**Benchtop clinical chemistry analyzer: product brief**

**Who and why**
- For small and mid-sized hospital, food and water laboratories that run mixed tests on demand and have no room for a floor-standing analyzer.
- It takes patient tubes and liquid reagents, doses and mixes them, and reads the colour change. It also measures Na, K and Cl.

**Volume, price, making**
- 600 a year. Middle-priced: cost matters, but reliable results come first.
- We assemble in-house, with general metalworking and machining. Outside suppliers mould, cast, extrude, print, coat and populate boards, and sell us drives and optics.

**Performance**
- 300 photometric tests an hour, any test on any sample
- Reactions held at 37 °C and followed for up to 15 minutes
- Twelve wavelengths, 340 to 800 nm
- Reagent doses up to 200 µl
- At least 45 sample tubes and 36 reagents on board
- Reagents at 10 °C or below in a 25 °C room; samples below room temperature
- One hour at full rate without loading; two hours on one filling of water

**Size and supply**
- At most 1,050 mm wide, 800 mm deep and 700 mm high when closed
- At most 1,100 mm high with any cover open, to clear wall cupboards
- At most 125 kg
- 100 to 240 V mains, 300 W

**Must accept**
- Tubes 13 to 16 mm across, 75 to 100 mm long, barcoded
- Our 20 ml wedge-shaped vials: 45 mm long, 9 to 15 mm wide, 66 mm high, barcoded
- IEC C13 mains lead; USB to the workstation

**Use and safety**
- Loading must not spoil reactions under way.
- Large covers open with one hand, under 15 N, and stay open.
- Water and all waste are handled from the front.
- IEC 61010-1: moving parts stop when exposed, and spilt liquid stays away from the mains.

**Design reasoning**

## What 300 tests an hour asks for

A test may take 3,600 / 300 = 12 s. Reactions of 15 minutes need 75 cells at 37 °C. An hour without loading needs 300 fresh cells.

The loads are small: a dose weighs under a gram. Inertia, heat and liquid handling set the sizes. The heaviest thing moved by hand is the lid, estimated at 10 kg.

## Two stores, two needles, one ring of cells

| Choice | Taken | Alternative, and why it loses |
|---|---|---|
| Tubes and reagents | Two disks of six racks, 141 mm radius | One disk with the 11 racks needed has a radius of about 228 mm. Tubes and reagents then share one well, so the port for tubes lets room air onto the reagents, and both needles wait for the same disk. |
| Dosing | Two swinging needles | One needle makes six visits a test, one after another, and any sample left on it gets into the reagent. |
| Cells | Disposable strips of ten | Washed cells need a wash station with its own lift, more water, and carry-over control. |
| Turning an axis | Stepper with 5:1 belt | A direct motor gives 0.3 N m; a full disk needs 0.84. |

The disks stand 230 mm to each side of the loader's line, with the incubator behind. Each needle swings on a 125 mm arm between its disk, a wash well and the cells. A third arm carries the mixing paddle.

Six racks of nine hold 54 tubes, and six of seven hold 42 vials. Slots in the racks show the barcodes to two fixed readers.

## One cartridge for six upright axes

Disks, incubator and three arms all turn in the same cartridge: an aluminium housing, a hollow stainless spindle and two 6804 bearings. One 9.53 mm aluminium plate locates all six. Their seats are bored in one set-up, so the distances between axes don't depend on assembly.

Each arm rides on a hollow ball spline. A carriage below the plate lifts it by a Tr8x8 screw, so the lift motor doesn't swing with the arm.

| Axis | Needs | Has, rated |
|---|---|---|
| Full reagent disk | 2.2 kg at 110 mm = 0.027 kg m²; × 31 rad/s² = 0.84 N m | 0.3 × 5 = 1.5 N m |
| Needle swing | 0.4 kg × 0.125² / 3 × 52 rad/s² = 0.11 N m | 1.5 N m |
| Needle lift | 1 kg × (9.8 + 5) m/s² = 15 N | 60 N |
| Strip feed | pawls 10, detents about 5, friction 1 = 16 N | 20 N |
| Syringe | 4 bar × 16.7 mm² = 7 N, plus seal friction | 100 N |

Masses here are estimates. A disk's 22 N is negligible for these bearings.

The syringes have a 2 mm lead. A 200-step motor then moves 0.17 µl a full step; an 8 mm lead would move 0.67 µl.

Each needle is sprung and gives way by 4 mm in a crash. A small board in the arm senses liquid by capacitance. Reagent passes an in-line heater on its way to the cell.

## Getting strips in and out

Strips hang by their ears in a straight track. Both edges of a strip have the same radius, so strips nest at 8.5 mm pitch. The pusher's 312 mm stroke holds 36 strips, or 360 cells.

The incubator wheel has nine pockets. With one pocket being changed, 80 cells remain: 80 / 300 h = 16 minutes. A fresh strip pushes the spent one inward, and it falls down a chute into the bin. Two pawls hold the queue clear of the turning wheel.

The beam crosses a cell 3 mm above its floor, so small reaction volumes can be read. Moulding draft leaves a 5.4 mm light path there.

## Cold, warm and wet zones

The reagent well has a 6.35 mm floor of pure aluminium, a 3.04 mm wall and foam lagging. Its leak is estimated at 0.7 W/K, so 0.7 × (25 − 6) = 13 W should hold 6 °C. Its Peltier cooler blows out through the front grille. The sample well has an open port and is cooled only a little.

The incubator's aluminium ring has a 50 W foil heater, foam below and around it, and a lagged cover.

Tanks and bin slide in from the front below the plate. Tanks plug into self-sealing docks. The usable water above the low mark is about 4.6 l.

## Materials and processes at 600 a year

| Pieces | Material | Process, and what it asks |
|---|---|---|
| Base, bulkheads, panels | Steel DC01, 0.91 to 3.04 mm | Laser and folds; no tools to pay for; bend radius equals the gauge |
| Main plate | Aluminium 6061-T6 | Laser, then bored and drilled |
| Housings; spindles | Aluminium 6061-T6; stainless 303 | Turned from bar |
| Reagent well | Aluminium 1050-H14 | Laser, rolled, welded |
| Incubator ring, optical block | Aluminium 6061-T6, black anodised | Milled |
| Lid, decks, covers | ABS V0 | Injection moulded; draft, ribs and bosses |
| Disks, racks, sleeves | ABS | Injection moulded |
| Cuvette strips | Acrylic | Injection moulded |
| Tanks, bin | HDPE | Rotationally moulded; 3 mm wall |
| Track, pawls, pusher | Acetal | Milled or laser cut |
| Lagging, seals | Foam | Cut from sheet |

Motors, splines, screws, syringes, valves, pumps, sensors, optics, coolers, the electrode module and the 24 V supply are bought.

## A lid that holds itself up

One 220 N gas spring acts 57 mm from the hinge when the lid is open: 12.6 N m against about 9 from the lid's weight. At the nose, (12.6 − 9) / 0.62 = 6 N starts it down. When it is shut the spring gives about 20.5 N m against 24.6, so (24.6 − 20.5) / 0.62 = 7 N lifts it. The spring sits to one side, so a bar welded to the hinge rail spreads its moment across the lid.

The lid hangs on a single gas spring. If that fails, 10 kg drop on hands or head, so a stay on the other side must latch by itself when the lid is fully open, and hold it without the spring; closing then takes a release by hand.

Three small loading covers sit in the lid. Opening one stops needles, mixer arm, disks and feed, while incubator and photometer stay powered. Opening the lid stops every stepper.

## Cables, tubes and service

Each needle's tube and wires run down the hollow column, 7 mm in bore, and make a slack loop below. Two pans under the base give the loops room at the bottom of the stroke. The wells' drain hoses fall all the way to the waste dock. A sheet-steel shield covers the mains supply, and six steel panels have earth straps.

Assembly runs upward. The base is welded and coated, the plate is built up complete and lowered onto the bulkheads, then come panels, decks, arms and lid. Supply and pumps sit on two drawers that come out to the rear. A hatch behind the right deck opens onto the incubator's groove.

## Check against the brief

| Target | Verdict |
|---|---|
| 300 tests/h | To be tested; at full speed a needle's strokes and swings take about 2.2 s of the 12: 2 × (120 + 52 + 44) / 250 + 150° / 300 |
| 15 min at 37 °C | 16 min of places: met; temperature to be tested |
| Twelve wavelengths | Met in filters: twelve, 340 to 800 nm. Common acrylic can block 340 nm, so the strips need a UV-transmitting grade; to be measured |
| Na, K and Cl | Provided for by the bought electrode module; to be tested |
| 200 µl doses | Met in volume: the syringe draws 500 µl |
| 45 tubes, 36 reagents | Met: 54 and 42 |
| Tube and vial sizes | Met for 16 mm tubes. Not shown for vials: the pocket's floor is 45 mm long, like the vial, and must grow by the vials' tolerance. 13 mm tubes need sleeves, supplied for one rack; widths between stand loosely. Every socket must get springy fingers that centre any tube from 13 to 16 mm; to be tried at both ends of that range, and the racks' mould will cost more |
| Reagents at 10 °C, samples below room | To be tested |
| One hour unattended | Met in fresh cells: 360 for 300; that 30 spent strips don't heap up to the chute is to be tried |
| Two hours of water | 4,600 ml / 7 ml = 657 tests, for 600 needed; consumption to be tested |
| Closed size | Met: 944 × 701 × 623 mm over screw heads |
| Open height | Met: about 940 mm, or 1,030 with a loading cover swung up on the open lid |
| 125 kg | Met: 110 kg |
| 300 W | Missed with everything on: the 24 V side alone takes about 300 W, and the supply's own loss comes on top. The control board must cut back the heater and the sample cooler, but not the reagent cooler, to keep the inlet within 300 W; how much longer warm-up then takes, and whether the cells stay at 37 °C at full rate, is to be tested |
| 100 to 240 V, mains lead, USB | Met: the supply, C14 inlet and USB socket are bought to suit |
| Loading during reactions | Provided for by separate motor relays; to be tested |
| Lid under 15 N, stays open | About 7 N by estimate; to be tested |
| Front handling | Met: the front bays, 424 and 279 mm wide, pass a tank and the bin (272 + 120 mm) and the other tank (272 mm) |
| IEC 61010-1 | To be tested. With the cuvette cover open, only the chute's sensor holds the incubator's wheel; whether a hand can reach it must be worked out first, and if so, that cover must cut its motor too |
| Price | Not costed; needs quotes for moulds and bought parts before release |

Trade-offs I accept:
- The 5.4 mm light path gives about half the signal of a 10 mm cell.
- Samples are only kept some degrees under the room.
- There is no separate emergency button; the cover switches do that work.
- The lid's large mould is spread over only 600 pieces a year.

Open points, none of them in the model that follows yet:
- Lid stay: holds up the release of the whole analyzer.
- Socket fingers: hold up the release of the sample rack and its mould, and of the sleeves, which they would replace.
- Vial pockets: hold up the release of the reagent rack and its mould.
- Strip material: the UV-transmitting grade holds up the release of the cuvette strips.
- Cuvette cover: whether a hand can reach the incubator's wheel holds up the release of the whole analyzer.
- Power limit: doesn't hold up the drawings, but must work before the first delivery.

design.py (build123d, millimetres) builds the pieces and their assembly, and ends with product, the parts list, where each made piece names the folder of its shop programs. Its other words: bodies: what moves as one, the first standing still; joins: how the copies of a body hold; joints: a tree, each at 0 in the pose drawn; stops: copies that meet at the end of a range; loops: pins that close a linkage; couples: gears, screws, belts and cables; springs: their two ends; cables: drawn only; order: each copy with the way it comes from, and how far; show: about six seconds of the product at work; bends: pressed aside as the other moves; yearly: how many are made in a year; spec: the ratings, loads, sizes and flows of such a product; drives: what moves each axis; tools: tool points with their payload. Part 1 of 6:

FILE: design.py
"""Benchtop clinical chemistry analyzer: two cooled disks, two probes, a mixer, a cuvette loader"""

import functools
from math import acos, atan2, cos, degrees, dist, radians, sin, sqrt, tan

from build123d import *


# ---------------------------------------------------------------- sizes

# Sheet and plate gauges
SPRING_T, FOIL, THIN, LIGHT, SKIN, HEAVY, SLAB, THICK, PLATE_T, RING_T = 0.76, 0.91, 1.52, 1.9, 2.28, 3.04, 4.76, 6.35, 9.53, 25.4
CLEAR = {2: 2.4, 3: 3.4, 4: 4.5, 5: 5.5}  # clearance holes by thread
PITCH = {2: 0.4, 3: 0.5, 4: 0.7, 5: 0.8, 6: 1.0, 8: 1.0}  # M8 is fine, for the sensors
CLINCH_HOLE = {3: 4.2, 4: 5.4, 5: 6.4, 6: 8.7}  # for self-clinching nuts
STUD_D, PIN_HOLE = 4, 6.1  # self-clinching earth studs; for the M6 ends of the gas spring's pins

# Body
HALF, FRONT, REAR = 470, -275, 350
INNER = HALF - SKIN
FOOT_H, DECK_Z, DECK_T, REAR_TOP = 12, 300, 4, 447
BAND_TOP, BAND_LOW = 285, 202
TOE_Y, UNDERCUT = -225, 10  # foot of the front panel, and its lean
SIDE_LIP, SLANT = 12, 16  # the sides' folded edges, and the fall of their tops
MID = -22  # the line of the loader, about which the deck is laid out
WALL_Y, SHELF_Y, SHELF_Z = 238, 60, 294
LEFT_BAY, RIGHT_BAY, BAY_Z = (-396, 28), (49, 328), (44, 168)
GRILLE_X, GRILLE_Z, GRILLE_PITCH, GRILLE_HOLE, GRILLE_COUNT = 324, 220, (11, 13.5), (7, 9.5), (12, 5)
PANEL_SCREW_X, PANEL_SCREW_Z = (-420, -140, 140, 245, 347, 420), 190
SWITCH_AT = (-425, 66)
VENT_W, VENT_PITCH, SIDE_VENT_AT, SIDE_VENT_L, SIDE_VENTS = 5, 8, (104, 242), 50, 7

# Chassis
BASE_Z, BASE_LIP = FOOT_H + HEAVY, 26
PLATE_Z, PLATE_HALF, PLATE_Y = 184, 460, (-248, 336)
UNDER = PLATE_Z - PLATE_T
BULKHEAD_L, BULKHEAD_LIP, BULKHEAD_PITCH, BULKHEAD_Y = 470, 28, 400, 306
SUPPLY_DRAWER, PUMP_DRAWER = (-20, 200, 178), (-190, -85, 205)  # left, right and front edge
DRAWER_Z, DRAWER_TOP, DRAWER_EAR, DRAWER_SCREW_Z, DRAWER_PLAY, DRAWER_WAY_TOP = 44, 100, 20, 66, 4, 106
BEAM_W, BEAM_H, BEAM_WALL, BEAM_X, BEAM_Y = 19.05, 38.1, 1.6, (-400, 335), (-190, -40)
TRAY_Z, TRAY_LIP, TRAY_Y = BASE_Z + BEAM_H, 18, -226
PILLAR_AT, PILLAR_D, PILLAR_H = (37, -168), 15.875, UNDER - BASE_Z
PAN_X, PAN_HALF, PAN_Z, PAN_LAP = (-17, 73), 20, 2.5, 14  # under a probe's column, toward its cable eye
SHIELD_X, SHIELD_Y, SHIELD_TOP, SHIELD_FOOT = (-24, 235), (173, 300), 113, 18
CABLE_HOLE, DRAIN_HOLE = 25, 22

# Containers
TANK_W, BIN_W, CAN_H, CAN_WALL, CAN_Y = 272, 120, 94, 3, -268
TANK_X, BIN_X, TANK_ROUNDS, BIN_ROUNDS = (-252, 188), -38, (34, 20), (13, 13)  # lower and upper corners
TANK_L, BIN_L, NECK_Y, NECK_D, NECK_H, MOUTH_D, MOUTH_FLAT = 254, 436, 44, 50, 7, 25, 9.5
TANK_PLAY, BIN_PLAY, TANK_SLACK = 2, 1, 3  # a side; behind a docked tank, whose length scatters by 1 %
CAN_SENSOR, CAN_SENSOR_BOLTS, LOW_MARK, HIGH_MARK, BIN_SENSOR_X = (32, 16, 10.2), [(-12, 0), (12, 0)], 20, 78, -24  # on the trays' backs
CAP_R, CAP_H, CAP_SPOUT, SPOUT_HALF, SPOUT_H, SPOUT_BORE = 16, 9, 48, 7, 8, 5  # from the neck's top
DOCK_HALF, DOCK_Y, DOCK_LOW, DOCK_FLOAT, MANIFOLD_X, DOCK_BOLTS, DOCK_SINK = 17, (28, 52, 68), -4, 1.5, 68, [(-11, 60), (19, 60)], 3
CATCH_Z, CATCH_NOSE, CATCH_PRESS, CATCH_BOLT_Y, SPRING_BEND = (2, 16), 5.5, 0.4, (37, 46.5), 4 * SPRING_T

# Axes of the deck
DISK_OFFSET, DISK_Y, COLUMN_OFFSET, COLUMN_Y = 230, -95, 200, 115
SAMPLE, REAGENT = (MID - DISK_OFFSET, DISK_Y), (MID + DISK_OFFSET, DISK_Y)
COLUMNS = [(MID - COLUMN_OFFSET, COLUMN_Y), (MID + COLUMN_OFFSET, COLUMN_Y), (39, 10)]  # sample probe, reagent probe, mixer
INCUBATOR = (MID, 204)
PROBE_REACH, MIXER_REACH, WASH_ANGLE, MIXER_WASH_ANGLE, ISE_CUP_ANGLE = 125, 114, 41, 178, -22
SAMPLE_LIFT, REAGENT_LIFT, MIXER_LIFT, PROBE_SWING, MIXER_SWING = (-76, 44), (-62, 44), (-28, 24), (-110, 10), (-45, 45)

# Bearing cartridge of the six upright axes
BEARING_BORE, BEARING_D, BEARING_W = 20, 32, 7  # 6804-2RS
SEAT_PLAY, JOURNAL_GRIP, SHANK_RELIEF, SEAT_FLOAT = 0.02, 0.01, 0.2, 0.5  # seats H7 with retaining compound, journals k5
RING_SPACER_D, RING_SPACER_WALL, SPINDLE_FLAT, SPINDLE_FLAT_L = 23, 1.4, 9.3, 8.5
HOUSING_D, HOUSING_H, FLANGE_D, FLANGE_T, FLANGE_R = 40, 53, 58, 6, 24.5
HOUSING_Z = UNDER - FLANGE_T
HEAD_D, HEAD_Z, HEAD_BOLT_R, SPINDLE_BORE, SHOULDER_D = 37, 261, 15.25, 14, 23.5
PULLEY_W, PULLEY_BOSS, CODE_R, CODE_BOLT_R, SENSOR_R = 9, 3, (36, 46), 30, 41
PULLEY_Z = HOUSING_Z - PULLEY_BOSS - PULLEY_W
BIG_TEETH, SMALL_TEETH, BELT_W, BELT_T = 75, 15, 6, 0.76  # HTD 3M
BIG_R, SMALL_R = 35.43, 6.78  # the pulleys' tips
LONG_CENTRES, SHORT_CENTRES, DISK_BELT_ANGLE = 198.9, 100.9, 32  # belts of 537 and 345

# NEMA 17 steppers, Tr8 nuts and guide rods
MOTOR_W, MOTOR_BOLT, MOTOR_L, SHORT_MOTOR_L, MOTOR_SHAFT = 42, 15.5, 52, 24, 24
NUT_D, NUT_FLANGE_D, NUT_FLANGE_T, NUT_BOLT_R = 10.2, 22, 3.5, 8
FAST_LEAD, FINE_LEAD, LIFT_SCREW_L, PUMP_SCREW_L, FEED_SCREW_L = 8, 2, 165, 92, 325
ROD_D, ROD_L, BUSH_D, PILOT_D, PILOT_L = 8, 154, 10, 6, 8  # a rod's pilot is g6, in a hole reamed H7

# Inductive home sensors, which switch at 3 mm on any metal
HOME_HEAD, TURN_SENSOR_L, LIFT_SENSOR_L, SLIDE_SENSOR_L = 10, 16, 30, 36
FEED_SENSOR_Y, FLAG_HALF, FLAG_L, FLAG_BOLT, PUSHER_FOOT = 12, 12, 12, 8, 19

# Lifts
SPLINE_D, SPLINE_BORE, SPLINE_NUT_D, SPLINE_NUT_L = 13, 7, 24, 36  # ball spline, size 13
COLUMN_FLAT, COLUMN_FLAT_L, KEYWAY_R, KEYWAY_L, DOG_D, DOG_L = 5.8, 16, 10.5, 14, 2.5, 2.25  # dog point of ISO 4028 M4
LIFT_SCREW_AT, LIFT_ROD_AT, LIFT_SENSOR_AT, LIFT_ANGLES = (56, 0), (58, 30), (36, 36), (180, 0, 45)
CARRIAGE_TOP, THRUST_D, THRUST_W, THRUST_FLANGE = 153, 21, 5, 1.1  # the carriage's highest place; bearing F6801
THRUST_SEAT = THRUST_D + 0.02  # room for retaining compound
LOOP_WAYS, LOOP_EYE_R, LOOP_POST_R, EYE_T = (0, 180, 0), 55, 67, 3  # where each column's cable loop is held

# Probe arms and mixer
ARM_Z, ARM_W, ARM_H, ARM_WALL, ARM_ROUND = 392, 40, 46, 2, 13
HUB_D, HUB_H, HUB_BOLT_R, ARM_BOSS_X, ARM_BOARD_X, ARM_BOARD_Z = 28, 18, 10, (36, 62), (84, 113), 12
HUB_SEAT, HUB_SET_Z, HUB_SET_ANGLE, HUB_WAY = 16, 10, 180, 8  # the set screw looks away from the needle
PREHEATER_X, PREHEATER_SIZE, PREHEATER_BOLTS = 49, (18, 26, 14), [(0, -8), (0, 8)]
NEEDLE_D, NEEDLE_BORE, NEEDLE_TIP, CRASH, HOLDER_NOSE, HOLDER_COLLAR = 1.6, 0.8, 278, 4, 12, 3
NOZZLE_D, NOZZLE_BORE, NOZZLE_L, NOZZLE_OUT, NEEDLE_CONE, LINK_D = 0.7, 0.4, 12, 8, 3, 1.6  # the link to the preheater has the needle's bore
ISOLATOR_D, ISOLATOR_FLANGE = 8, 1  # plastic bush 6 x 8 x 6
POST_D, POST_Z, POST_H, POST_SEAT = 30, 292, 76, 40
MIXER_W, MIXER_DROP, MIXER_KNEE, PADDLE_TIP, PADDLE_D, PADDLE_FLAT, MIXER_SHAFT_D = 24, 34, 99, 290, 1, 10, 2

# Wells, disks and racks
WELL_R, WELL_Z, WELL_H, JACKET_T, COLLAR_D, COLLAR_WALL, COLLAR_H, WELL_BOLT_R = 145, 189, 102, 6, 101.6, 1.6, 9, 110
FLOOR_Z = WELL_Z + HEAVY
FLOOR_FOAM, REAGENT_LAYERS, REAGENT_RISE, OUTER_JACKET_T, COVER_FOAM = WELL_Z - PLATE_Z, 3, 13, 5, 10  # the reagent well stands on more foam, and its disk so much higher
REAGENT_WELL_Z = PLATE_Z + REAGENT_LAYERS * FLOOR_FOAM
REAGENT_FLOOR_Z, WELL_TOP = REAGENT_WELL_Z + THICK, FLOOR_Z + WELL_H
WELL_DRAIN, WELL_PROBE, WELL_SINK = (125, 150), (138, 185), 6.8  # radius and angle of the condensate drain and of the thermistor; countersinks
PORT_ARC, SILL, READER_SILL = (226, 322), 26, 12
COOLER_AT, PELTIER_W, PELTIER_T, PELTIER_LEAD, COLD_HALF, COLD_T = (184, -65), 40, 4, 12, 31, 15.88
COLD_BOLT, COOLER_LAGGING, LAGGING_LAYER, FRAME_T, COOLER_ARC = (152, -62), 10, 9.5, 6, (-45, 4)
SINK_W, SINK_Y, SINK_SEAL_SIZE, SINK_SEAL_W, SINK_SEAL_T, ELBOW_RUN, ELBOW_LAP = 60, (-104, 46), (72, 65), 10.5, 12, 84, 15
FAN_T, FAN_BOLT, REAR_FAN_W, REAR_FAN_BOLT = 25, 25, 120, 52.5
DISK_R, DISK_Z, DISK_T, DIVIDER_H, RACKS, PEG_R, PEG_ANGLE = 141, 194.5, 3, 76, 6, 80, 14
RACK_T, RACK_R, SOCKET_H, TUBE_ROWS = 2, (72, 140), 40, ((104, 4, 11.8), (128, 5, 11.8))  # radius, places, pitch; the inner row shows between the outer
SAMPLE_RACK_HALF, REAGENT_RACK_HALF, SOCKET_D, SOCKET_BORE, SLEEVE_BORE, SLEEVE_H = 62, 64, 20, 16.3, 13.3, 40
TUBE_SLOT, VIAL_SLOT, SLOT_SILL = 6, 9, 10  # for the barcodes
VIAL_R, VIALS, VIAL_PITCH, POCKET_R, POCKET_H = 110, 7, 7.7, (90, 135), 44
READER_R, READER_ANGLES, READER_H, READER_POST = 190, (314, 215), 24, 45
READER_ARC, PANE_ARC = ((READER_ANGLES[1] - half, READER_ANGLES[1] + half) for half in (3, 5))
SAMPLE_DISK_ANGLE = 287

# Decks and hoods
COVER_R, COVER_T, OPENING_R, DECK_LIP = 152, 3, 146, 14
RACK_WAY_R, RACK_WAY_HALF, RACK_WAY_BACK, HATCH_LEDGE, HATCH_PLAY, FINGER_AT, FINGER_D = 142.5, 66, 60, 3, 0.4, (-13, -98), 22  # where a rack passes a cover
SERVICE_ANGLE, SERVICE_WAY, SERVICE_R, SERVICE_LAP, SERVICE_BOLTS, SERVICE_FOAM = -12, (92, -48, 44), 131, 6, [(150, -30), (150, 6)], 5  # the way to the incubator, about its axis
PORT_X, PORT_HALF, PORT_Z, PORT_ROUND, PORT_BACK = -258, 108, 216, 26, -172
WHITE_PLAN, WHITE_RISE = ((-448, 75), (-400, 75), (-262, 175), (-262, 230), (-448, 230)), (98, 141)
GREY_PLAN, GREY_RISE = ((232, 95), (408, 95), (408, 230), (232, 230)), (89, 149)
DUCT_PLAN, DUCT_RISE = ((412, 100), (456, 100), (456, 165), (412, 165)), (45, 45)
HOOD_WALL, TAB_T, DUCT_HOLE = 3, 2.5, (434, 125)
WHITE_TABS, GREY_TABS, DUCT_TABS = ((-375, 83), (-280, 152)), ((224, 130), (388, 87)), ((434, 92), (434, 173))
RAIL_X, RAIL_Y, RAIL_W, RAIL_H, GUIDE_AT, GUIDE_T = (72, 180), 71, 20, 10, (160, 150), 12
COLLAR_T, WASH_D, WASH_PLAY, WASH_H = 12, 16, 0.2, 36
SPIGOT_D, SPIGOT_BORE, DRAIN_D = 6, 4, 7  # the drain hoses have a bore of 5
JET_Z, JET_ANGLES, LEFT_WELLS = -14, (0, 90, 270, 180), (0, 2, 3)
GROMMET_HOLE, MIXER_BUSH_D = 16, 7

# Cuvettes, loader and incubator
TRACK_HALF, TRACK_Y, TRACK_Z, TRACK_TOP = 40, (-277, 86), 254, 298
TRACK_FLOOR, GROOVE_HALF, LEDGE_HALF, SLOT_HALF, GROOVE_Y, TRACK_SINK = 4.5, 29.1, 32, 6, -246, 9.1
CELLS, CELL_PITCH, CELL_W, CELL_L, STRIPS = 10, 5.5, 4.3, 5.9, 9
STRIP_R, STRIP_T, STRIP_H, STRIP_HALF, STRIP_EAR, EAR_T, NOTCH, BODY_SET = 125.5, 8.5, 26, 28.6, 31.5, 3, 1.3, 0.25
HAND_OVER, DROP_AFTER = 0.6, 6.5  # how far the detents draw a fresh strip off the queue, and how far in a spent one falls
FEED_Y, FEED_Z, PUSHER_T, PUSHER_Y, PUSHER_REAR, SHOE_T, SHOE_LEAD, SHOE_BOLT = -247, 232, 8, 26, -235, 3, 0.5, 20
FEED_RANGE = (PUSHER_REAR - PUSHER_Y, round(INCUBATOR[1] - STRIP_R - HAND_OVER - SHOE_LEAD - PUSHER_Y, 1))
WHEEL_R, WHEEL_WAY_R, WHEEL_Z, POCKET_PLAY, DROP_IN, LEDGE_STEP = 125.2, 126.2, 281, 0.15, 102, 0.4  # a strip steps down onto the wheel
DETENT_T, DETENT_W, DETENT_ROOT, DETENT_PRESS, DETENT_BORE, DETENT_BOLT_R = 1.5, 1.6, 97.5, 0.3, 174, 95
PAWL_L, PAWL_ROOT, PAWL_BOLTS = 16, (7.5, 20), [(36, -21), (36, -31)]  # from the track's middle and the first strip's notch
CELL_R, NOTCH_X, LEDGE_Z = STRIP_R - STRIP_T / 2, sqrt(STRIP_R**2 - STRIP_EAR**2) - STRIP_T / 2, WHEEL_Z + SLAB
QUEUE_Y, QUEUE_Z = INCUBATOR[1] - NOTCH_X - STRIP_T - HAND_OVER, LEDGE_Z + LEDGE_STEP  # the notch of the first strip that waits
CHANNEL_R, CHANNEL_GROOVE, CHANNEL_BOLT_R, CHANNEL_BOLTS, CHANNEL_SINK = (104, 137), (116.5, 126), 110, (60, 120, 235, 305), 2.5
CHAMBER_POST_R, CHAMBER_POSTS, CHAMBER_POST_H, CHAMBER_GAP, CHAMBER_FOAM, HEATER_LEAD = 131.5, (45, 135, 235, 305), 11, (250, 290), 2, 130
HEATER_T, LAGGING_T, CHAMBER_HOLE, CHUTE_Y, CHUTE_HALF = 1.5, 10, (0, 72), (85, 104), 39

BEAM_ANGLE, LIGHT_Z, APERTURE, FILTER_R, FILTERS, FILTER_D, FILTER_T = 22, 264, 2, 31, 12, 12.5, 4
SPLITTER_X, OPTIC_X, OPTIC_T, OPTIC_WEB, OPTIC_HALF, OPTIC_TOP = 139, 168, 22.2, 5, 47, 281
FILTER_WHEEL_R, FILTER_WHEEL_X, FILTER_HUB_L, FILTER_WHEEL_T = 40, 175, 7, 6

# Syringe pumps
PUMPS, SYRINGE_Y, PUMP_ROD_X, PUMP_CARRIAGE_Z, PUMP_RANGE = ((-193, 217), (321, 137)), -27, 17, 228, (-15, 15)
PUMP_HEAD_Z, BARREL_L, BARREL_BORE, PLUNGER_L = PLATE_Z + ROD_L, 79, 4.61, 89  # 500 microlitres in 30 mm
BARREL_D, BARREL_TIP, VALVE_PORT = 9, 7, 6.5  # the tip seals on the port's floor, with the shoulder clear
PLUNGER_HOLE = 3.9  # lets the plunger find the barrel's axis before its screw is tightened

# Lid: y runs from the hinge to the rear, z stands square on the slanted rim
HINGE, OPEN = (235, 455), 62
LID_WALL, LID_H, LID_RIM, LID_CHEEK, LID_L, LID_SKIRT, LID_STEP = 4.5, 186, 3, 72, 620, 52, (536, 562)
LID_BACK_DRAFT, LID_SIDE_DRAFT, LID_ROUND = 1.5, 1, (45, 85, 130)  # rounds of back, shoulders and nose
KNUCKLE_R, LEAF_T, LEAF_W, HINGE_L, HINGE_KNUCKLES = 3, 1.5, 32, 860, 11
RAIL_SCREWS = ((-372, 24), (-206, 24), (0, 24), (206, 24), (372, 24), (-400, 56), (-190, 56), (12, 56), (230, 56), (400, 56))
RAIL_SLOTS, LEAF_SCREW_X = ((-315, -232), (-143, -34), (59, 171), (260, 334)), (-410, -245, -80, 80, 245, 410)
WINDOW_HALF, WINDOW_U, PANE_T, PANE_LAP, WINDOW_BOLT, FRAME_LUG = 328, (59, 245), 6, 7.5, 14, 22
SEAL_W, SEAL_T, BOSS_SLOT = 6, 1.5, (7, 4.3)  # the slots take the lid's scatter and its growth with heat
ROOF_Z = LID_H - LID_WALL
BLOCK_TOP = ROOF_Z - 6
RIB_U, RIB_FROM, RIB_H, RIB_T, LONG_RIB_X, LONG_RIB_U = (70, 150, 228, 300, 405), 362, 34, 3.6, 400, 195  # from the hinge, and from the loader's line
GUARD_Z, GUARD_T, GUARD_L, GUARD_HALF, GUARD_DRAFT = -19, 4, 62, 463, 0.55  # its top in the lid
GUARD_LAP, GUARD_LAP_HALF, SHUTTER_HALF, SHUTTER_H = 26, 436, 122, 78
BLOCK_HALF, BLOCK_FACE, BLOCK_WALL, BLOCK_FLANGE = 326, ((371, 80), (517, 109)), 3, 2.8
CHUTES = ((MID - 214, 68, (380, 472), 30), (MID, 35, (384, 503), 5), (MID + 226, 68, (380, 486), 38))  # middle, half width, run, corner
CHUTE_RIM, FACE_STEPS, FACE_STEP_HALF = (4, 2.5), (384, 402, 440), 21  # width and height of the beads; cross ribs under the sensors
FLAP_HALF, FLAP_GAP, FLAP_T, FLAP_HINGE_U, FLAP_OPEN = 96, 2.5, 3, 345, 90
FLAP_SWITCH_AT, FLAP_SWITCH_BOLTS, FLAP_MAGNET, RAIL_SLEEVE_D = (84, -46), [(0, -11), (0, 11)], (12, 14, 2), 8
KNOB_U, TIE_AT, WALL_SCREW_AT = 410, (48, 395), (76, 340)
CHUTE_GAP = (374.8, 150)  # where the cover switches' leads pass behind the chutes
STRUT_X, STRUT_FOOT, STRUT_TOP, STRUT_TUBE_L, STRUT_D = 200, (165, 214), (78, 0), 175, 18
FOOT_T, FOOT_BOLT = 12.7, 15  # the gas spring's bracket
BAR_Z, BAR_H, BAR_T = 33.5, 15.875, 9.525  # torsion bar on the hinge rail
STOP_U, MAGNET_U = 500, 440

# Boards
BOARD_W, CONTROL_W, MEASURING_W, BOARD_H, BOARD_T, BOARD_Z, BOARD_EDGE, STANDOFF = 190, 220, 100, 100, 1.6, 365, 7, 10
BOARD_X, BOARD_WIDTHS = (-360, -165, 360, 150, -15), (BOARD_W, BOARD_W, BOARD_W, CONTROL_W, MEASURING_W)
BOARD_RESTS = [(-16, -38), (-16, 35)]
ARM_BOARD, LEVEL_PLUG = (78, 134, 11), (92, 0)  # from, to, half width
MOTOR_PLUGS, HOME_PLUGS, LINK_PLUG = [(32 * k, -43) for k in range(-2, 3)], [(32 * k, -34) for k in range(-2, 3)], (-65, 41)
SMALL_CHANNEL = 2  # of each drive board, set for the 0.8 A motors
CONTROL_PLUGS = {
    **{name: (16 * k - 44, -43) for k, name in enumerate(("heater", "reagent cooler", "sample cooler", "reagent valve", "sample valve", "reagent water", "sample water", "mixer", "preheater"))},
    **{name: (16 * k - 32, 43) for k, name in enumerate(("data", "reagent well", "sample well", "thermistor", "standby"))},
    **{name: (16 * k - 32, 27) for k, name in enumerate(("right lid", "left lid", "reagent fan", "sample fan", "rear fan", "electrodes", "measuring"))},
    **{"drive 1": (-86, 43), "drive 3": (-86, 31), "drive 2": (-58, 43), "chutes": (84, 43), "supply": (-102, -28)},
}
MEASURING_PLUGS = {
    **{name: (12 * k - 30, 43) for k, name in enumerate(("reagent clot", "reagent level", "track strip", "pocket strip", "sample level", "sample clot"))},
    **{name: (14 * k - 36, 28) for k, name in enumerate(("water low", "bin in", "waste high", "waste in", "reagent reader", "sample reader"))},
    **{"link": (-28, -43), "lamp": (-12, -43), "reference diode": (17, -43), "signal diode": (29, -43)},
}

BOTTOM, TOP = (Align.CENTER, Align.CENTER, Align.MIN), (Align.CENTER, Align.CENTER, Align.MAX)


# ---------------------------------------------------------------- geometry


def slope(angle):
    return tan(radians(angle))


def polar(r, angle, centre=(0, 0)):
    return (centre[0] + r * cos(radians(angle)), centre[1] + r * sin(radians(angle)))


def shortest(angle):
    return (angle + 180) % 360 - 180


def bearing_to(a, b):
    """The direction from a to b, in degrees from +x."""
    return degrees(atan2(b[1] - a[1], b[0] - a[0]))


def ring(r, count, start=0):
    return [polar(r, start + 360 * k / count) for k in range(count)]


def corners(x, y):
    return [(-x, -y), (x, -y), (x, y), (-x, y)]


def station(column, reach, centre, r, side):
    """The angle at which an arm brings its tip over a circle of radius r about centre."""
    d = dist(column, centre)
    return bearing_to(column, centre) + side * degrees(acos((reach**2 + d**2 - r**2) / (2 * reach * d)))


def up(xy, z, turn=0):
    return Location((*xy, z), (0, 0, turn))


def down(xy, z, turn=0):
    return up(xy, z, turn) * Rot(180, 0, 0)


def facing(point, way):
    """A place whose z axis points that way: a screw's head looks along it."""
    return Location(Plane(origin=point, z_dir=way))


def rear_face(x, y, z):
    """A place that looks to the rear, with its y upward."""
    return Location(Plane(origin=(x, y, z), x_dir=(-1, 0, 0), z_dir=(0, 1, 0)))


def radial(r, z, angle=0):
    return Rot(0, 0, angle) * facing((r, 0, z), (1, 0, 0))


def on(frames, places):
    return [frame * place for frame in frames for place in places]


def xy(places):
    return [(p.position.X, p.position.Y) for p in places]


def panel_y(z):
    """The outer face of the leaning front panel."""
    return TOE_Y - (z - FOOT_H) * slope(UNDERCUT)


def polygon(points):
    """A face with these corners that looks up."""
    area = sum(a[0] * b[1] - b[0] * a[1] for a, b in zip(points, [*points[1:], points[0]]))
    return Face(Wire.make_polygon([(*p, 0) for p in (points if area > 0 else points[::-1])]))


def rounded(points, r):
    face = polygon(points)
    return face.fillet_2d(r, face.vertices())


def pane(x0, x1, y0, y1, r=0):
    points = [(x0, y0), (x1, y0), (x1, y1), (x0, y1)]
    return rounded(points, r) if r else polygon(points)


def disc(r, centre=(0, 0)):
    return Face(Wire.make_circle(r, Plane(origin=(*centre, 0))))


def sector(r, start, end):
    return polygon([(0, 0), *(polar(r, start + (end - start) * k / 4) for k in range(5))])


def folded(points, t, radius=None):
    """The section of a bent sheet: points follow one face, the metal lies to their left, and the inner radius is t unless it is given."""
    points, radius = [Vector(*p) for p in points], radius or t
    ways = [(b - a).normalized() for a, b in zip(points, points[1:])]
    lefts = [Vector(-w.Y, w.X) for w in ways]
    edges, ends = [], []
    for depth in (0, t):
        start = here = points[0] + lefts[0] * depth
        for k, corner in enumerate(points[1:-1]):
            turn = 1 if ways[k].cross(ways[k + 1]).Z > 0 else -1
            r = radius + t if turn > 0 else radius
            back = r * slope(ways[k].get_angle(ways[k + 1]) / 2)
            a, b = corner - ways[k] * back + lefts[k] * depth, corner + ways[k + 1] * back + lefts[k + 1] * depth
            edges += [Edge.make_line(here, a), Edge.make_tangent_arc(a, ways[k], b)]
            here = b
        ends.append((start, points[-1] + lefts[-1] * depth))
        edges.append(Edge.make_line(here, ends[-1][1]))
    return Face(Wire.combine(edges + [Edge.make_line(a, b) for a, b in zip(*ends)])[0])


def along_x(face, x0, x1, mode=Mode.ADD):
    """Extrudes a section drawn in (y, z)."""
    extrude(Plane.YZ.offset(x0) * face, x1 - x0, dir=(1, 0, 0), mode=mode)


def along_y(face, y0, y1, mode=Mode.ADD):
    """Extrudes a section drawn in (x, z)."""
    extrude(Plane.XZ.offset(-y0) * face, y1 - y0, dir=(0, 1, 0), mode=mode)


def along_z(face, z0, z1, mode=Mode.ADD):
    extrude(Plane.XY.offset(z0) * face, z1 - z0, dir=(0, 0, 1), mode=mode)


def grown(face, by):
    return Face(face.outer_wire().offset_2d(by, kind=Kind.INTERSECTION)) if by else face


def drafted(face, z0, z1, draft):
    """The solid on a face at z0 that narrows by the draft on its way to z1; a negative draft widens it."""
    with BuildPart() as prism:
        along_z(face, min(z0, z1), max(z0, z1))
        walls = [f for f in prism.faces() if abs(f.normal_at().Z) < 0.5]
        solid = prism.part.solid().draft(walls, Plane.XY.offset(z0), draft if z1 > z0 else -draft)
    return solid


def drill(places, d, depth):
    """Holes down the z axis of each place."""
    with Locations(*places):
        Cylinder(d / 2, depth, align=TOP, mode=Mode.SUBTRACT)


def tap(places, d, depth):
    """Blind threads, with the tap drill three pitches deeper."""
    drill(places, d, depth)
    drill(places, d - PITCH[d], depth + 3 * PITCH[d])


def through(points, d, top, depth=None):
    drill([up(p, top) for p in points], d, depth or top)


def turned(profile):
    """Revolves a closed (r, z) outline about z."""
    revolve(Plane.XZ * polygon(profile), Axis.Z)


# ---------------------------------------------------------------- layout

PROBE_ANGLES = (-WASH_ANGLE, station(COLUMNS[1], PROBE_REACH, REAGENT, VIAL_R, -1))
CELL_ANGLES = [degrees(CELL_PITCH / CELL_R) * (k - (CELLS - 1) / 2) for k in range(CELLS)]
FIRST_CELL = polar(CELL_R, 270 + CELL_ANGLES[0], INCUBATOR)
MIXER_ANGLE = bearing_to(COLUMNS[2], FIRST_CELL)
VIAL_STATION = polar(PROBE_REACH, PROBE_ANGLES[1], COLUMNS[1])
TUBE_ANGLES = [station(COLUMNS[0], PROBE_REACH, SAMPLE, r, 1) for r, _, _ in TUBE_ROWS]
DOSE_ANGLES = [station(COLUMNS[k], PROBE_REACH, INCUBATOR, CELL_R, side) for k, side in enumerate((-1, 1))]
DOSE_STATIONS = [polar(PROBE_REACH, angle, column) for angle, column in zip(DOSE_ANGLES, COLUMNS)]
WASH_STATIONS = [polar(PROBE_REACH, -WASH_ANGLE, COLUMNS[0]), polar(PROBE_REACH, 180 + WASH_ANGLE, COLUMNS[1]), polar(MIXER_REACH, MIXER_WASH_ANGLE, COLUMNS[2])]
WASH_STATIONS.append(polar(PROBE_REACH, ISE_CUP_ANGLE, COLUMNS[0]))  # the same well serves as the electrodes' sample cup
WASH_WELLS = [up(p, DECK_Z, angle) for p, angle in zip(WASH_STATIONS, JET_ANGLES)]
JET = radial((WASH_D - WASH_PLAY) / 2, JET_Z)

# The six cartridges: axis, direction and span of the belt, angle of what it carries
ROTARY = {
    "sample disk": (SAMPLE, 180 + DISK_BELT_ANGLE, LONG_CENTRES, SAMPLE_DISK_ANGLE),
    "reagent disk": (REAGENT, DISK_BELT_ANGLE, LONG_CENTRES, bearing_to(REAGENT, VIAL_STATION)),
    "incubator": (INCUBATOR, 180, SHORT_CENTRES, 270),
    "sample swing": (COLUMNS[0], 0, SHORT_CENTRES, PROBE_ANGLES[0]),
    "reagent swing": (COLUMNS[1], 180, SHORT_CENTRES, PROBE_ANGLES[1]),
    "mixer swing": (COLUMNS[2], 180, SHORT_CENTRES, MIXER_ANGLE),
}
HOUSINGS = [up(axis, 0, way) for axis, way, _, _ in ROTARY.values()]
SPINDLES = [up(axis, 0, turn) for axis, _, _, turn in ROTARY.values()]
PLUG_TURNS = (0, 0, 0, 90, -90, 0)  # each motor has its plug toward free room
BELT_MOTORS = [down(polar(span, way, axis), PLATE_Z, way + turn) for (axis, way, span, _), turn in zip(ROTARY.values(), PLUG_TURNS)]
DISKS, WHEEL, ARMS, PROBES, MIXER = [SPINDLES[0], SPINDLES[1] * Pos(0, 0, REAGENT_RISE)], SPINDLES[2], SPINDLES[3:], SPINDLES[3:5], SPINDLES[5]
BEARINGS = on(HOUSINGS, [up((0, 0), HOUSING_Z), up((0, 0), HOUSING_Z + HOUSING_H - BEARING_W)])
FLANGE_BOLTS = ring(FLANGE_R, 3, 30)
CARTRIDGE_SCREWS = on(HOUSINGS, [up(p, PLATE_Z) for p in FLANGE_BOLTS])
CODE_BOLTS = [polar(CODE_BOLT_R, angle) for angle in (90, 240)]  # uneven, so that the disk fits one way
CODE_SCREWS = on(SPINDLES, [up(p, PULLEY_Z + PULLEY_W + FOIL) for p in CODE_BOLTS])
HOME_ANGLES = (270 + DISK_BELT_ANGLE, 90 + DISK_BELT_ANGLE, 270, 270, 270, 135)  # an arm is home where it points at its sensor, inside its range
MOTOR_PULLEYS = on(BELT_MOTORS, [down((0, 0), PLATE_Z - PULLEY_Z)])

LIFTS = [up(column, 0, angle) for column, angle in zip(COLUMNS, LIFT_ANGLES)]
LOOP_FRAMES = [up(column, 0, angle) for column, angle in zip(COLUMNS, LOOP_WAYS)]
LOOP_POSTS, POST_L = on(LOOP_FRAMES, [down((LOOP_POST_R, 0), UNDER)]), TRACK_Z - PLATE_Z
LIFT_RANGES = (SAMPLE_LIFT, REAGENT_LIFT, MIXER_LIFT)
CARRIAGES = [lift * Pos(0, 0, CARRIAGE_TOP - top - PLATE_T) for lift, (_, top) in zip(LIFTS, LIFT_RANGES)]
LIFT_MOTORS = [lift * down(LIFT_SCREW_AT, PLATE_Z, turn) for lift, turn in zip(LIFTS, (90, -90, 0))]
PUMP_FRAMES = [up(p, 0) for p in PUMPS]
PUMP_MOTORS = on(PUMP_FRAMES, [up((0, 0), UNDER, 90)])
PUMP_CARRIAGES = on(PUMP_FRAMES, [Pos(0, 0, PUMP_CARRIAGE_Z)])
PUMP_RODS = [(side * PUMP_ROD_X, SYRINGE_Y) for side in (-1, 1)]
VALVE_BOLTS = [(side * 8, SYRINGE_Y + 6) for side in (-1, 1)]
FEED_MOTOR = Location(Plane(origin=(MID, FEED_Y, FEED_Z), x_dir=(-1, 0, 0), z_dir=(0, 1, 0)))
PUSHER = FEED_MOTOR * Pos(0, 0, PUSHER_Y - PUSHER_T - FEED_Y)  # its z runs along the screw, its y upward
NUTS = [*on(CARRIAGES, [down(LIFT_SCREW_AT, 0, 90)]), *on(PUMP_CARRIAGES, [Pos(0, 0, PLATE_T)]), PUSHER * Pos(0, 0, PUSHER_T)]
NUT_SCREWS = on(NUTS, [up(p, NUT_FLANGE_T) for p in ring(NUT_BOLT_R, 2)])
LIFT_RODS, SYRINGE_RODS = on(LIFTS, [up(LIFT_ROD_AT, UNDER - ROD_L)]), on(PUMP_FRAMES, [up(p, PLATE_Z) for p in PUMP_RODS])
ROD_SCREWS = [*on(LIFTS, [up(LIFT_ROD_AT, PLATE_Z)]), *on(PUMP_FRAMES, [down(p, UNDER) for p in PUMP_RODS])]
PUMP_HEAD_SCREWS = on(PUMP_FRAMES, [up(p, PUMP_HEAD_Z + PLATE_T) for p in PUMP_RODS])
BUSHES = [*on(CARRIAGES, [up(LIFT_ROD_AT, 0)]), *on(PUMP_CARRIAGES, [up(p, 0) for p in PUMP_RODS])]
MOTOR_BOLTS = corners(MOTOR_BOLT, MOTOR_BOLT)
MOTOR_SCREWS = on(BELT_MOTORS + LIFT_MOTORS + PUMP_MOTORS, [up(p, PLATE_T) for p in MOTOR_BOLTS])
FEED_BRACKET_BOLTS = [(MID + side * 14, FEED_Y + 24) for side in (-1, 1)]
SHOE, SHOE_BOLTS = up((MID, PUSHER_Y), QUEUE_Z + 0.2), [(side * SHOE_BOLT, -PUSHER_T / 2) for side in (-1, 1)]
FLAG, FLAG_BOLTS = up((MID, PUSHER_Y - PUSHER_T), FEED_Z - PUSHER_FOOT - FOIL), [(side * FLAG_BOLT, PUSHER_T / 2) for side in (-1, 1)]
TRACK_SENSOR = down((-20, QUEUE_Y - 2.5), 0)  # looks up through the track's floor at the queue's first strip
PAWLS = [up((MID, QUEUE_Y), QUEUE_Z), up((MID, QUEUE_Y), QUEUE_Z + EAR_T) * Rot(0, 180, 0)]
PAWL_TAPS = [(side * x, QUEUE_Y + y) for side in (-1, 1) for x, y in PAWL_BOLTS]

OPTICS = up(INCUBATOR, 0, BEAM_ANGLE)
FILTER_AXIS_Z = LIGHT_Z - FILTER_R
OPTIC_FACE = OPTICS * Location(Plane(origin=(OPTIC_X, 0, FILTER_AXIS_Z), x_dir=(0, 1, 0), z_dir=(1, 0, 0)))  # z toward the lamp, y upward
OPTIC_COVER_BOLTS = [(x, y - 0.5) for x, y in corners(OPTIC_HALF - 7, OPTIC_HALF - 6)]
SPLITTER_BOLTS = [(side * 10, FILTER_R) for side in (-1, 1)]
LAMP_BOLTS = [(side * 16, FILTER_R) for side in (-1, 1)]
FILTER_SENSOR_AT = (0, -18)
OPTIC_FEET = [OPTICS * down((OPTIC_X + OPTIC_T / 2, side * 32), UNDER) for side in (-1, 1)]
FILTER_WHEEL = OPTIC_FACE * Pos(0, 0, FILTER_WHEEL_X - OPTIC_X)
FILTER_PLACES = [up(p, FILTER_HUB_L + FILTER_WHEEL_T - FILTER_T) for p in ring(FILTER_R, FILTERS, 90)]
SPLITTER_L, SPLITTER_Y, SPLITTER_W = OPTIC_X - SPLITTER_X, (-9.5, 12.5), 30
REFERENCE_AT = facing((0, SPLITTER_Y[1], -12), (0, 1, 0))
# A code disk passes 1.6 under its sensor, and the pusher's flag 1.6 over its own for the last 8 mm; a carriage is seen 2 to 3 mm before the end of its stroke
TURN_SENSORS = [up(polar(SENSOR_R, angle, axis), PLATE_Z, angle) for axis, angle in zip(xy(HOUSINGS), HOME_ANGLES)]
LIFT_SENSORS = on(LIFTS, [up(LIFT_SENSOR_AT, PLATE_Z, 90)])
SLIDE_SENSORS = [*on(PUMP_FRAMES, [down((0, SYRINGE_Y), UNDER)]), down((MID, FEED_Y + FEED_SENSOR_Y), UNDER)]
PLATE_SENSORS = TURN_SENSORS + LIFT_SENSORS + SLIDE_SENSORS

WELLS = [up(SAMPLE, 0, 180), up(REAGENT, 0)]
WELL_BOLTS = ring(WELL_BOLT_R, 4, 75)
WELL_UNDERSIDES, COOLER_SEATS = (WELL_Z, REAGENT_WELL_Z), (FLOOR_Z + COLD_T, REAGENT_FLOOR_Z)  # the reagents' thick floor needs no cold block
COOLERS = [well * up(COOLER_AT, z) for well, z in zip(WELLS, COOLER_SEATS)]
SINKS = on(COOLERS, [Pos(0, 0, PELTIER_T)])
SINK_INLET, SINK_OUTLET = (Location(Plane(origin=(0, y, SINK_W / 2), x_dir=(1, 0, 0), z_dir=(0, side, 0))) for y, side in zip(SINK_Y[::-1], (1, -1)))
COOLER_FANS, ELBOW = on(SINKS, [SINK_INLET]), up((-SINK_W / 2, SINK_Y[0]), 0, -45)
SINK_SEAL = rear_face(SINKS[1].position.X, FRONT + SKIN, SINKS[1].position.Z + SINK_W / 2)
ELBOW_BOLTS = [down((x, SINK_Y[0] + ELBOW_LAP / 2), 0) for x in (-15, 15)]
SINK_BOLTS = ring(25, 2, 90)
COLD_HOLES = [(COOLER_AT[0] + x, COOLER_AT[1] + y) for x, y in SINK_BOLTS]
SINK_SEATS = [well * down(p, z) for well, z in zip(WELLS, WELL_UNDERSIDES) for p in COLD_HOLES]
WELL_DRAINS = [well * down(polar(*WELL_DRAIN), z) for well, z in zip(WELLS, WELL_UNDERSIDES)]
WELL_PROBES = [well * down(polar(*WELL_PROBE), z, WELL_PROBE[1]) for well, z in zip(WELLS, WELL_UNDERSIDES)]
PEGS = [polar(PEG_R, side * PEG_ANGLE) for side in (-1, 1)]
RACK_PLACES = [up((0, 0), DISK_Z + DISK_T, 360 * k / RACKS) for k in range(RACKS)]
SOCKET_PLACES = [Rot(0, 0, pitch * (k - (count - 1) / 2)) * Pos(r, 0, 0) for r, count, pitch in TUBE_ROWS for k in range(count)]
TUBE_SOCKETS = xy(SOCKET_PLACES)
VIAL_ANGLES = [VIAL_PITCH * (k - VIALS // 2) for k in range(VIALS)]
READERS = [up(polar(READER_R, angle, c), PLATE_Z + READER_POST, angle) for c, angle in zip((SAMPLE, REAGENT), READER_ANGLES)]
READER_BOLTS = [(0, -10), (0, 10)]
TRACK_BOLTS = [(MID + side * 22, y) for y in (-180, 52) for side in (-1, 1)]
CHANNEL_POSTS = [polar(CHANNEL_BOLT_R, angle, INCUBATOR) for angle in CHANNEL_BOLTS]
CHUTE_BOLTS = [(MID + side * 22, CHUTE_Y[1] + 13) for side in (-1, 1)]
STRIP_PLACES = [WHEEL * up((0, 0), LEDGE_Z, 360 * k / STRIPS) for k in range(STRIPS)]
DETENT_BOLTS = ring(DETENT_BOLT_R, STRIPS, 180 / STRIPS)
CHANNEL_AT, CHAMBER_BOLTS, CHAMBER_Z = up(INCUBATOR, TRACK_Z), [polar(CHAMBER_POST_R, angle) for angle in CHAMBER_POSTS], RING_T + CHAMBER_POST_H

LEFT_DECK_BOLTS = [(-447, -238), (-84, -238), (-84, -60), (-165, 58), (-425, 212)]
RIGHT_DECK_BOLTS = [(44, -238), (44, -70), (290, 48), (440, 48), (440, -238)]
SHELF_BOLTS = [(120, 92), (128, 205), (265, 215), (440, 215), (445, 74)]
RAIL_BOLTS = [(x, RAIL_Y) for x in (RAIL_X[0] + 7, RAIL_X[1] - 7)]
GUIDE_BOLTS = [(GUIDE_AT[0] + x, GUIDE_AT[1]) for x in (-4, 10)]
GUIDE_FEET, PILLAR_ENDS = [down((x - GUIDE_AT[0], 0), 0) for x, _ in GUIDE_BOLTS], [up((0, 0), PILLAR_H), down((0, 0), 0)]
COLLAR_BOLTS = [(COLUMNS[0][0] + x, COLUMNS[0][1] - 26) for x in (-9, 9)]
CLOT_SENSORS = [up((-238, 205), DECK_Z), up((244, 82), SHELF_Z + LIGHT)]
CLOT_BOLTS, CLOT_HOLES = [(-9, 0), (9, 0)], [(-238, 223), (217, 82)]
SHELF_HOLES = [DUCT_HOLE, (300, 160), CLOT_HOLES[1]]
SERVICE = up(INCUBATOR, 0, SERVICE_ANGLE)
SERVICE_SCREWS = xy(on([SERVICE], [up(p, 0) for p in SERVICE_BOLTS]))
ISE_AT, ISE_BOLTS = (-350, 190), [(-40, 0), (40, 0)]

BULKHEADS = [up((-416, 65), BASE_Z, 90), up((416, 65), BASE_Z, -90), up((0, BULKHEAD_Y), BASE_Z)]
BULKHEAD_NAMES = ("Bulkhead-1", "Bulkhead-2", "Rear bulkhead-1")
BULKHEAD_BOLTS = [(side * BULKHEAD_PITCH / 2, BULKHEAD_LIP - 10) for side in (-1, 1)]
PLATE_SCREWS = [*on(BULKHEADS, [up(p, PLATE_Z - BASE_Z) for p in BULKHEAD_BOLTS]), up(PILLAR_AT, PLATE_Z)]
FEET = [(x, y) for x in (-375, 375) for y in (-130, 270)]
DRAWER_FLOOR, DRAWER_BACK = DRAWER_Z + SKIN, BULKHEAD_Y + HEAVY + SKIN
SUPPLY, SUPPLY_BOLTS = up((90, 235), DRAWER_FLOOR), corners(75, 25)  # enclosed supply, 215 x 115 x 50
WATER_PUMPS, WATER_PUMP_BOLTS = [up((x, 240), DRAWER_FLOOR) for x in (-110, -165)], [(0, -20), (0, 20)]
SUPPLY_SCREWS, PUMP_SCREWS = on([SUPPLY], [down(p, -SKIN) for p in SUPPLY_BOLTS]), on(WATER_PUMPS, [down(p, -SKIN) for p in WATER_PUMP_BOLTS])
DRAWER_SCREWS = [rear_face(x, DRAWER_BACK, DRAWER_SCREW_Z) for left, right, _ in (SUPPLY_DRAWER, PUMP_DRAWER) for x in (left - DRAWER_EAR + 7, right + DRAWER_EAR - 7)]
SHIELD_SCREWS = [up((SHIELD_X[0] - SHIELD_FOOT + 7, y), BASE_Z + FOIL) for y in (SHIELD_Y[0] + 25, SHIELD_Y[1] - 25)]
CABLE_HOLES = [(-330, 285), (275, 285), (-100, 45), (110, 158), (-190, 158), (10, -205), (375, 110), (442, -200)]
DRAIN_HOLES = [(-122, 20), (-100, -178)]

SIDE_BOLTS = [(-170, 29), (70, 29), (310, 29), (-258, 225), (-258, 268), (256, 310), (256, 420)]
SIDE_SCREWS = [facing((side * HALF, y, z), (side, 0, 0)) for side in (-1, 1) for y, z in SIDE_BOLTS]
PANEL_WAY = (0, -cos(radians(UNDERCUT)), -sin(radians(UNDERCUT)))
PANEL_SCREWS = [facing((x, panel_y(PANEL_SCREW_Z), PANEL_SCREW_Z), PANEL_WAY) for x in PANEL_SCREW_X]
TOE_SCREWS = [down((x, -208), FOOT_H - SKIN) for x in (-430, -110, 120, 430)]
STANDBY = Location(Plane(origin=(SWITCH_AT[0], panel_y(SWITCH_AT[1]), SWITCH_AT[1]), x_dir=(1, 0, 0), z_dir=PANEL_WAY))
COVER_X = (-420, -140, 140, 420)
REAR_SCREWS, ROOF_SCREWS = [facing((x, REAR, 29), (0, 1, 0)) for x in COVER_X], [up((x, 260), REAR_TOP) for x in COVER_X]

BOARDS = [rear_face(x, WALL_Y + STANDOFF, BOARD_Z) for x in BOARD_X]
BOARD_HOLES = {width: corners(width / 2 - BOARD_EDGE, BOARD_H / 2 - BOARD_EDGE) for width in BOARD_WIDTHS}
BOARD_SEATS = [board * up(p, 0) for board, width in zip(BOARDS, BOARD_WIDTHS) for p in BOARD_HOLES[width]]
WALL_SCREW = facing((WALL_SCREW_AT[0], WALL_Y, WALL_SCREW_AT[1]), (0, -1, 0))  # holds a prop under the control board
INLET, DATA_SOCKET, REAR_FAN = rear_face(330, REAR, 90), rear_face(330, REAR, 230), rear_face(-330, REAR - SKIN - FAN_T, 360)
INLET_SIZE, DATA_SIZE = (27.4, 47.4, 55), (16, 16, 28)  # IEC 60320 C14 power entry module; USB type B
FAN_BOLTS, REAR_FAN_BOLTS = corners(FAN_BOLT, FAN_BOLT), corners(REAR_FAN_BOLT, REAR_FAN_BOLT)


def behind(screws, depth):
    """Where the nut of each screw sits."""
    return on(screws, [down((0, 0), -depth)])


BASE_SIDE_SCREWS, BAND_SIDE_SCREWS, WALL_SIDE_SCREWS = ([p for k, p in enumerate(SIDE_SCREWS) if k % len(SIDE_BOLTS) in rows] for rows in ((0, 1, 2), (3, 4), (5, 6)))
SOCKET_SCREWS = [socket * up(p, 2.5) for socket, size in ((INLET, INLET_SIZE), (DATA_SOCKET, DATA_SIZE)) for p in ring(size[0] / 2 + 5.5, 2)]
EARTHS = {  # each earth stud, on a spot masked from the coat: its panel, its place on the outer face, the sheet's gauge
    **{name: ("Base", up(p, FOOT_H), HEAVY) for name, p in (("mains", (290, 300)), ("supply", (265, 262)), ("rear", (345, 325)), ("right", (390, 320)), ("left", (-390, 320)), ("front", (395, -195)))},
    "rear cover": ("Rear cover", facing((390, REAR, 70), (0, -1, 0)), SKIN),
    "rear wall": ("Rear wall", down((448, 258), REAR_TOP - SKIN), SKIN),
    "left side": ("Left side", facing((-HALF, 310, 70), (1, 0, 0)), SKIN),
    "right side": ("Right side", facing((HALF, 310, 70), (-1, 0, 0)), SKIN),
    "front band": ("Front band", facing((INNER, -258, 246), (-1, 0, 0)), SKIN),
    "front panel": ("Front panel", facing((440, panel_y(60), 60), -Vector(PANEL_WAY)), SKIN),
}

LID = Location((0, *HINGE), (SLANT - OPEN, 0, 0))
RIM = Location((0, *HINGE), (SLANT, 0, 0))  # the lid when shut
BACK = Rot(LID_BACK_DRAFT, 0, 0)  # in the lid: the plane of its back wall

RAIL_PLACES = [BACK * facing((x, KNUCKLE_R - LEAF_T * (z < LEAF_W), z), (0, -1, 0)) for x, z in RAIL_SCREWS]
RAIL_WASHERS = [BACK * facing((x, KNUCKLE_R + HEAVY + LID_WALL, z), (0, 1, 0)) for x, z in RAIL_SCREWS]
LEAF_SCREWS = [facing((x, WALL_Y - LEAF_T, HINGE[1] - 24), (0, -1, 0)) for x in LEAF_SCREW_X]
WINDOW_BOLTS = [(MID + k * 160, -u) for k in range(-2, 3) for u in (WINDOW_U[0] - WINDOW_BOLT, WINDOW_U[1] + WINDOW_BOLT)]
WINDOW_BOLTS += [(MID + side * (WINDOW_HALF + WINDOW_BOLT), -u) for side in (-1, 1) for u in (115, 190)]
WINDOW_BOLTS += [(MID + side * (WINDOW_HALF + WINDOW_BOLT + FRAME_LUG - 4), -WINDOW_U[1] - WINDOW_BOLT + 4) for side in (-1, 1)]
PANE_Z = ROOF_Z - SEAL_T - PANE_T
BLOCK_BOLTS = [*((MID + x, 14 - BLOCK_FACE[0][0]) for x in (-300, -105, 105, 300)), *((MID + side * (BLOCK_HALF + 14), -412) for side in (-1, 1))]
BLOCK_TILT = bearing_to(*BLOCK_FACE)
BLOCK_EDGE = Pos(0, -BLOCK_FACE[1][0], BLOCK_FACE[1][1]) * Rot(180 - BLOCK_TILT, 0, 0)  # on the block's face, at its front; y runs to the front
CHUTE_SENSORS = [BLOCK_EDGE * Pos(x, -30, 0) for x in (MID - 308, MID - 88, MID + 112)]
TIE_SCREW = BLOCK_EDGE * Pos(TIE_AT[0], (TIE_AT[1] - BLOCK_FACE[1][0]) / cos(radians(BLOCK_TILT)), 0)
CHUTE_SENSOR_BOLTS = [(0, -12), (0, 12)]
CHUTE_SENSOR_HOLES = on(CHUTE_SENSORS, [up(p, 0) for p in CHUTE_SENSOR_BOLTS])
FLAP_AXIS_Z = LID_H + FLAP_GAP + FLAP_T + 2
FLAPS = [Pos(x, -FLAP_HINGE_U, FLAP_AXIS_Z) for x, _, _, _ in CHUTES]
FLAP_BOLTS, FLAP_FIXED_BOLTS = [(x, -16) for x in (-16, 16)], [(x, 16) for x in (-16, 16)]
FLAP_SWITCHES = on(FLAPS, [down(FLAP_SWITCH_AT, ROOF_Z - FLAP_AXIS_Z)])
FLAP_SWITCH_SCREWS = on(FLAP_SWITCHES, [down(p, -LID_WALL) for p in FLAP_SWITCH_BOLTS])
KNOB_AT, FLAP_UNDER = (0, FLAP_HINGE_U - KNOB_U), LID_H + FLAP_GAP - FLAP_AXIS_Z
STRUT_EYE = (LID * Pos(STRUT_X, -STRUT_TOP[0], STRUT_TOP[1])).position
STRUT_PIVOT = Vector(STRUT_X, *STRUT_FOOT)
STRUT_L = (STRUT_EYE - STRUT_PIVOT).length
STRUT = Location(Plane(origin=STRUT_PIVOT, x_dir=(1, 0, 0), z_dir=STRUT_EYE - STRUT_PIVOT))
STRUT_LUG_X = STRUT_X - 5  # the face that the pins are screwed against
STRUT_BOLTS = [(STRUT_LUG_X - FOOT_T / 2, STRUT_FOOT[0] + side * FOOT_BOLT) for side in (-1, 1)]


def cheek(side, u, z):
    """A place on the inner face of the lid's cheek."""
    x = HALF - LID_WALL - (z + LID_SKIRT) * slope(LID_SIDE_DRAFT)
    return Location(Plane(origin=(side * x, -u, z), x_dir=(0, 1, 0), z_dir=(-side, 0, -slope(LID_SIDE_DRAFT))))


MAGNETS = [cheek(side, MAGNET_U, 10.5) for side in (-1, 1)]
CLIPS = [cheek(1, u, 58) for u in (150, 215, 280, 340, 400)]
LID_SWITCHES = [RIM * Location(Plane(origin=(side * INNER, -MAGNET_U, -15), x_dir=(0, -side, 0), z_dir=(-side, 0, 0))) for side in (-1, 1)]
LID_SWITCH_LEAD = 9
LID_SWITCH_HOLES = xy([switch * Pos(-side * 27, 0, LID_SWITCH_LEAD) for switch, side in zip(LID_SWITCHES, (-1, 1))])
LID_SWITCH_SCREWS = on(LID_SWITCHES, [down((x, 0), -SKIN) for x in (-11, 11)])
LID_STOPS = [RIM * down((side * (HALF - SIDE_LIP / 2 - 1), -STOP_U), 0) for side in (-1, 1)]
CAN_Z = TRAY_Z + LIGHT
TANKS = [up((x, CAN_Y), CAN_Z) for x in TANK_X]
NECKS = on(TANKS, [Pos(0, NECK_Y, CAN_H + NECK_H)])
DOCK_SCREWS = on(NECKS, [down(p, DOCK_LOW + DOCK_SINK) for p in DOCK_BOLTS])
CATCH_SIDES = [Location(), Pos(0, 0, sum(CATCH_Z)) * Rot(0, 180, 0)]
CATCH_BOLTS = [facing((DOCK_HALF + SPRING_T, y, sum(CATCH_Z) / 2), (1, 0, 0)) for y in CATCH_BOLT_Y]
CATCH_TAPS = on(on(CATCH_SIDES, CATCH_BOLTS), [Pos(0, 0, -SPRING_T)])
TANK_BACK = CAN_Y + TANK_L + TANK_SLACK + LIGHT
CAN_SENSORS = {  # each looks through a window in its tray's back
    "water low": rear_face(TANK_X[1], TANK_BACK, TRAY_Z + LOW_MARK),
    "waste high": rear_face(TANK_X[0], TANK_BACK, TRAY_Z + HIGH_MARK),
    "waste in": rear_face(TANK_X[0], TANK_BACK, TRAY_Z + LOW_MARK),
    "bin in": rear_face(BIN_X + BIN_SENSOR_X, CAN_Y + BIN_L + LIGHT, TRAY_Z + LOW_MARK),
}

CLINCHED = [  # sheet, thread, places of its self-clinching nuts
    ("Base-1", 6, [up(p, BASE_Z) for p in FEET]),
    ("Base-1", 4, behind(TOE_SCREWS + BASE_SIDE_SCREWS + REAR_SCREWS, SKIN + HEAVY) + behind(SHIELD_SCREWS, FOIL + HEAVY)),
    *((name, 5, behind(PLATE_SCREWS[2 * k : 2 * k + 2], PLATE_T + HEAVY)) for k, name in enumerate(BULKHEAD_NAMES)),
    ("Rear bulkhead-1", 4, behind(DRAWER_SCREWS, SKIN + HEAVY)),
    ("Front band-1", 4, behind(BAND_SIDE_SCREWS, 2 * SKIN)),
    ("Front band-1", 3, behind(PANEL_SCREWS, 2 * SKIN)),
    ("Rear wall-1", 4, behind(WALL_SIDE_SCREWS + ROOF_SCREWS, 2 * SKIN) + behind(LEAF_SCREWS, LEAF_T + SKIN)),
    ("Rear cover-1", 3, behind(SOCKET_SCREWS, 2.5 + SKIN)),
    ("Shelf-1", 3, [down(p, SHELF_Z) for p in (*GREY_TABS, *DUCT_TABS, *RAIL_BOLTS, *SERVICE_SCREWS)]),
]


# ---------------------------------------------------------------- chassis and panels


def earth_holes(panel):
    for name, place, gauge in EARTHS.values():
        if name == panel:
            drill([place * Rot(180, 0, 0)], STUD_D, gauge)


def make_base():
    """Steel floor with its side and rear edges folded up."""
    top, back = FOOT_H + BASE_LIP, REAR - SKIN
    with BuildPart() as base:
        along_y(folded([(-INNER, top), (-INNER, FOOT_H), (INNER, FOOT_H), (INNER, top)], HEAVY), TOE_Y + 7, back - 10)
        along_x(folded([(back - 30, FOOT_H), (back, FOOT_H), (back, top)], HEAVY), 10 - INNER, INNER - 10)
        through(FEET, CLINCH_HOLE[6], BASE_Z)
        through([PILLAR_AT], CLEAR[5], BASE_Z)
        drill(TOE_SCREWS + BASE_SIDE_SCREWS + REAR_SCREWS + SHIELD_SCREWS, CLINCH_HOLE[4], 8)
        for frame in LOOP_FRAMES[:2]:
            along_z(pane(*PAN_X, 2 - PAN_HALF, PAN_HALF - 2, 8).moved(frame), FOOT_H, BASE_Z, Mode.SUBTRACT)
        earth_holes("Base")
    return base.part


def make_column_pan():
    """Shuts an opening in the base, into which the loop of a probe's tube dips at the bottom of the stroke."""
    half = [(PAN_HALF, PAN_Z), (PAN_HALF, FOOT_H - FOIL), (PAN_HALF + PAN_LAP, FOOT_H - FOIL)]
    with BuildPart() as pan:
        along_x(folded([*((-y, z) for y, z in half[::-1]), *half], FOIL), PAN_X[0] - 5, PAN_X[1] + 5)
    return pan.part
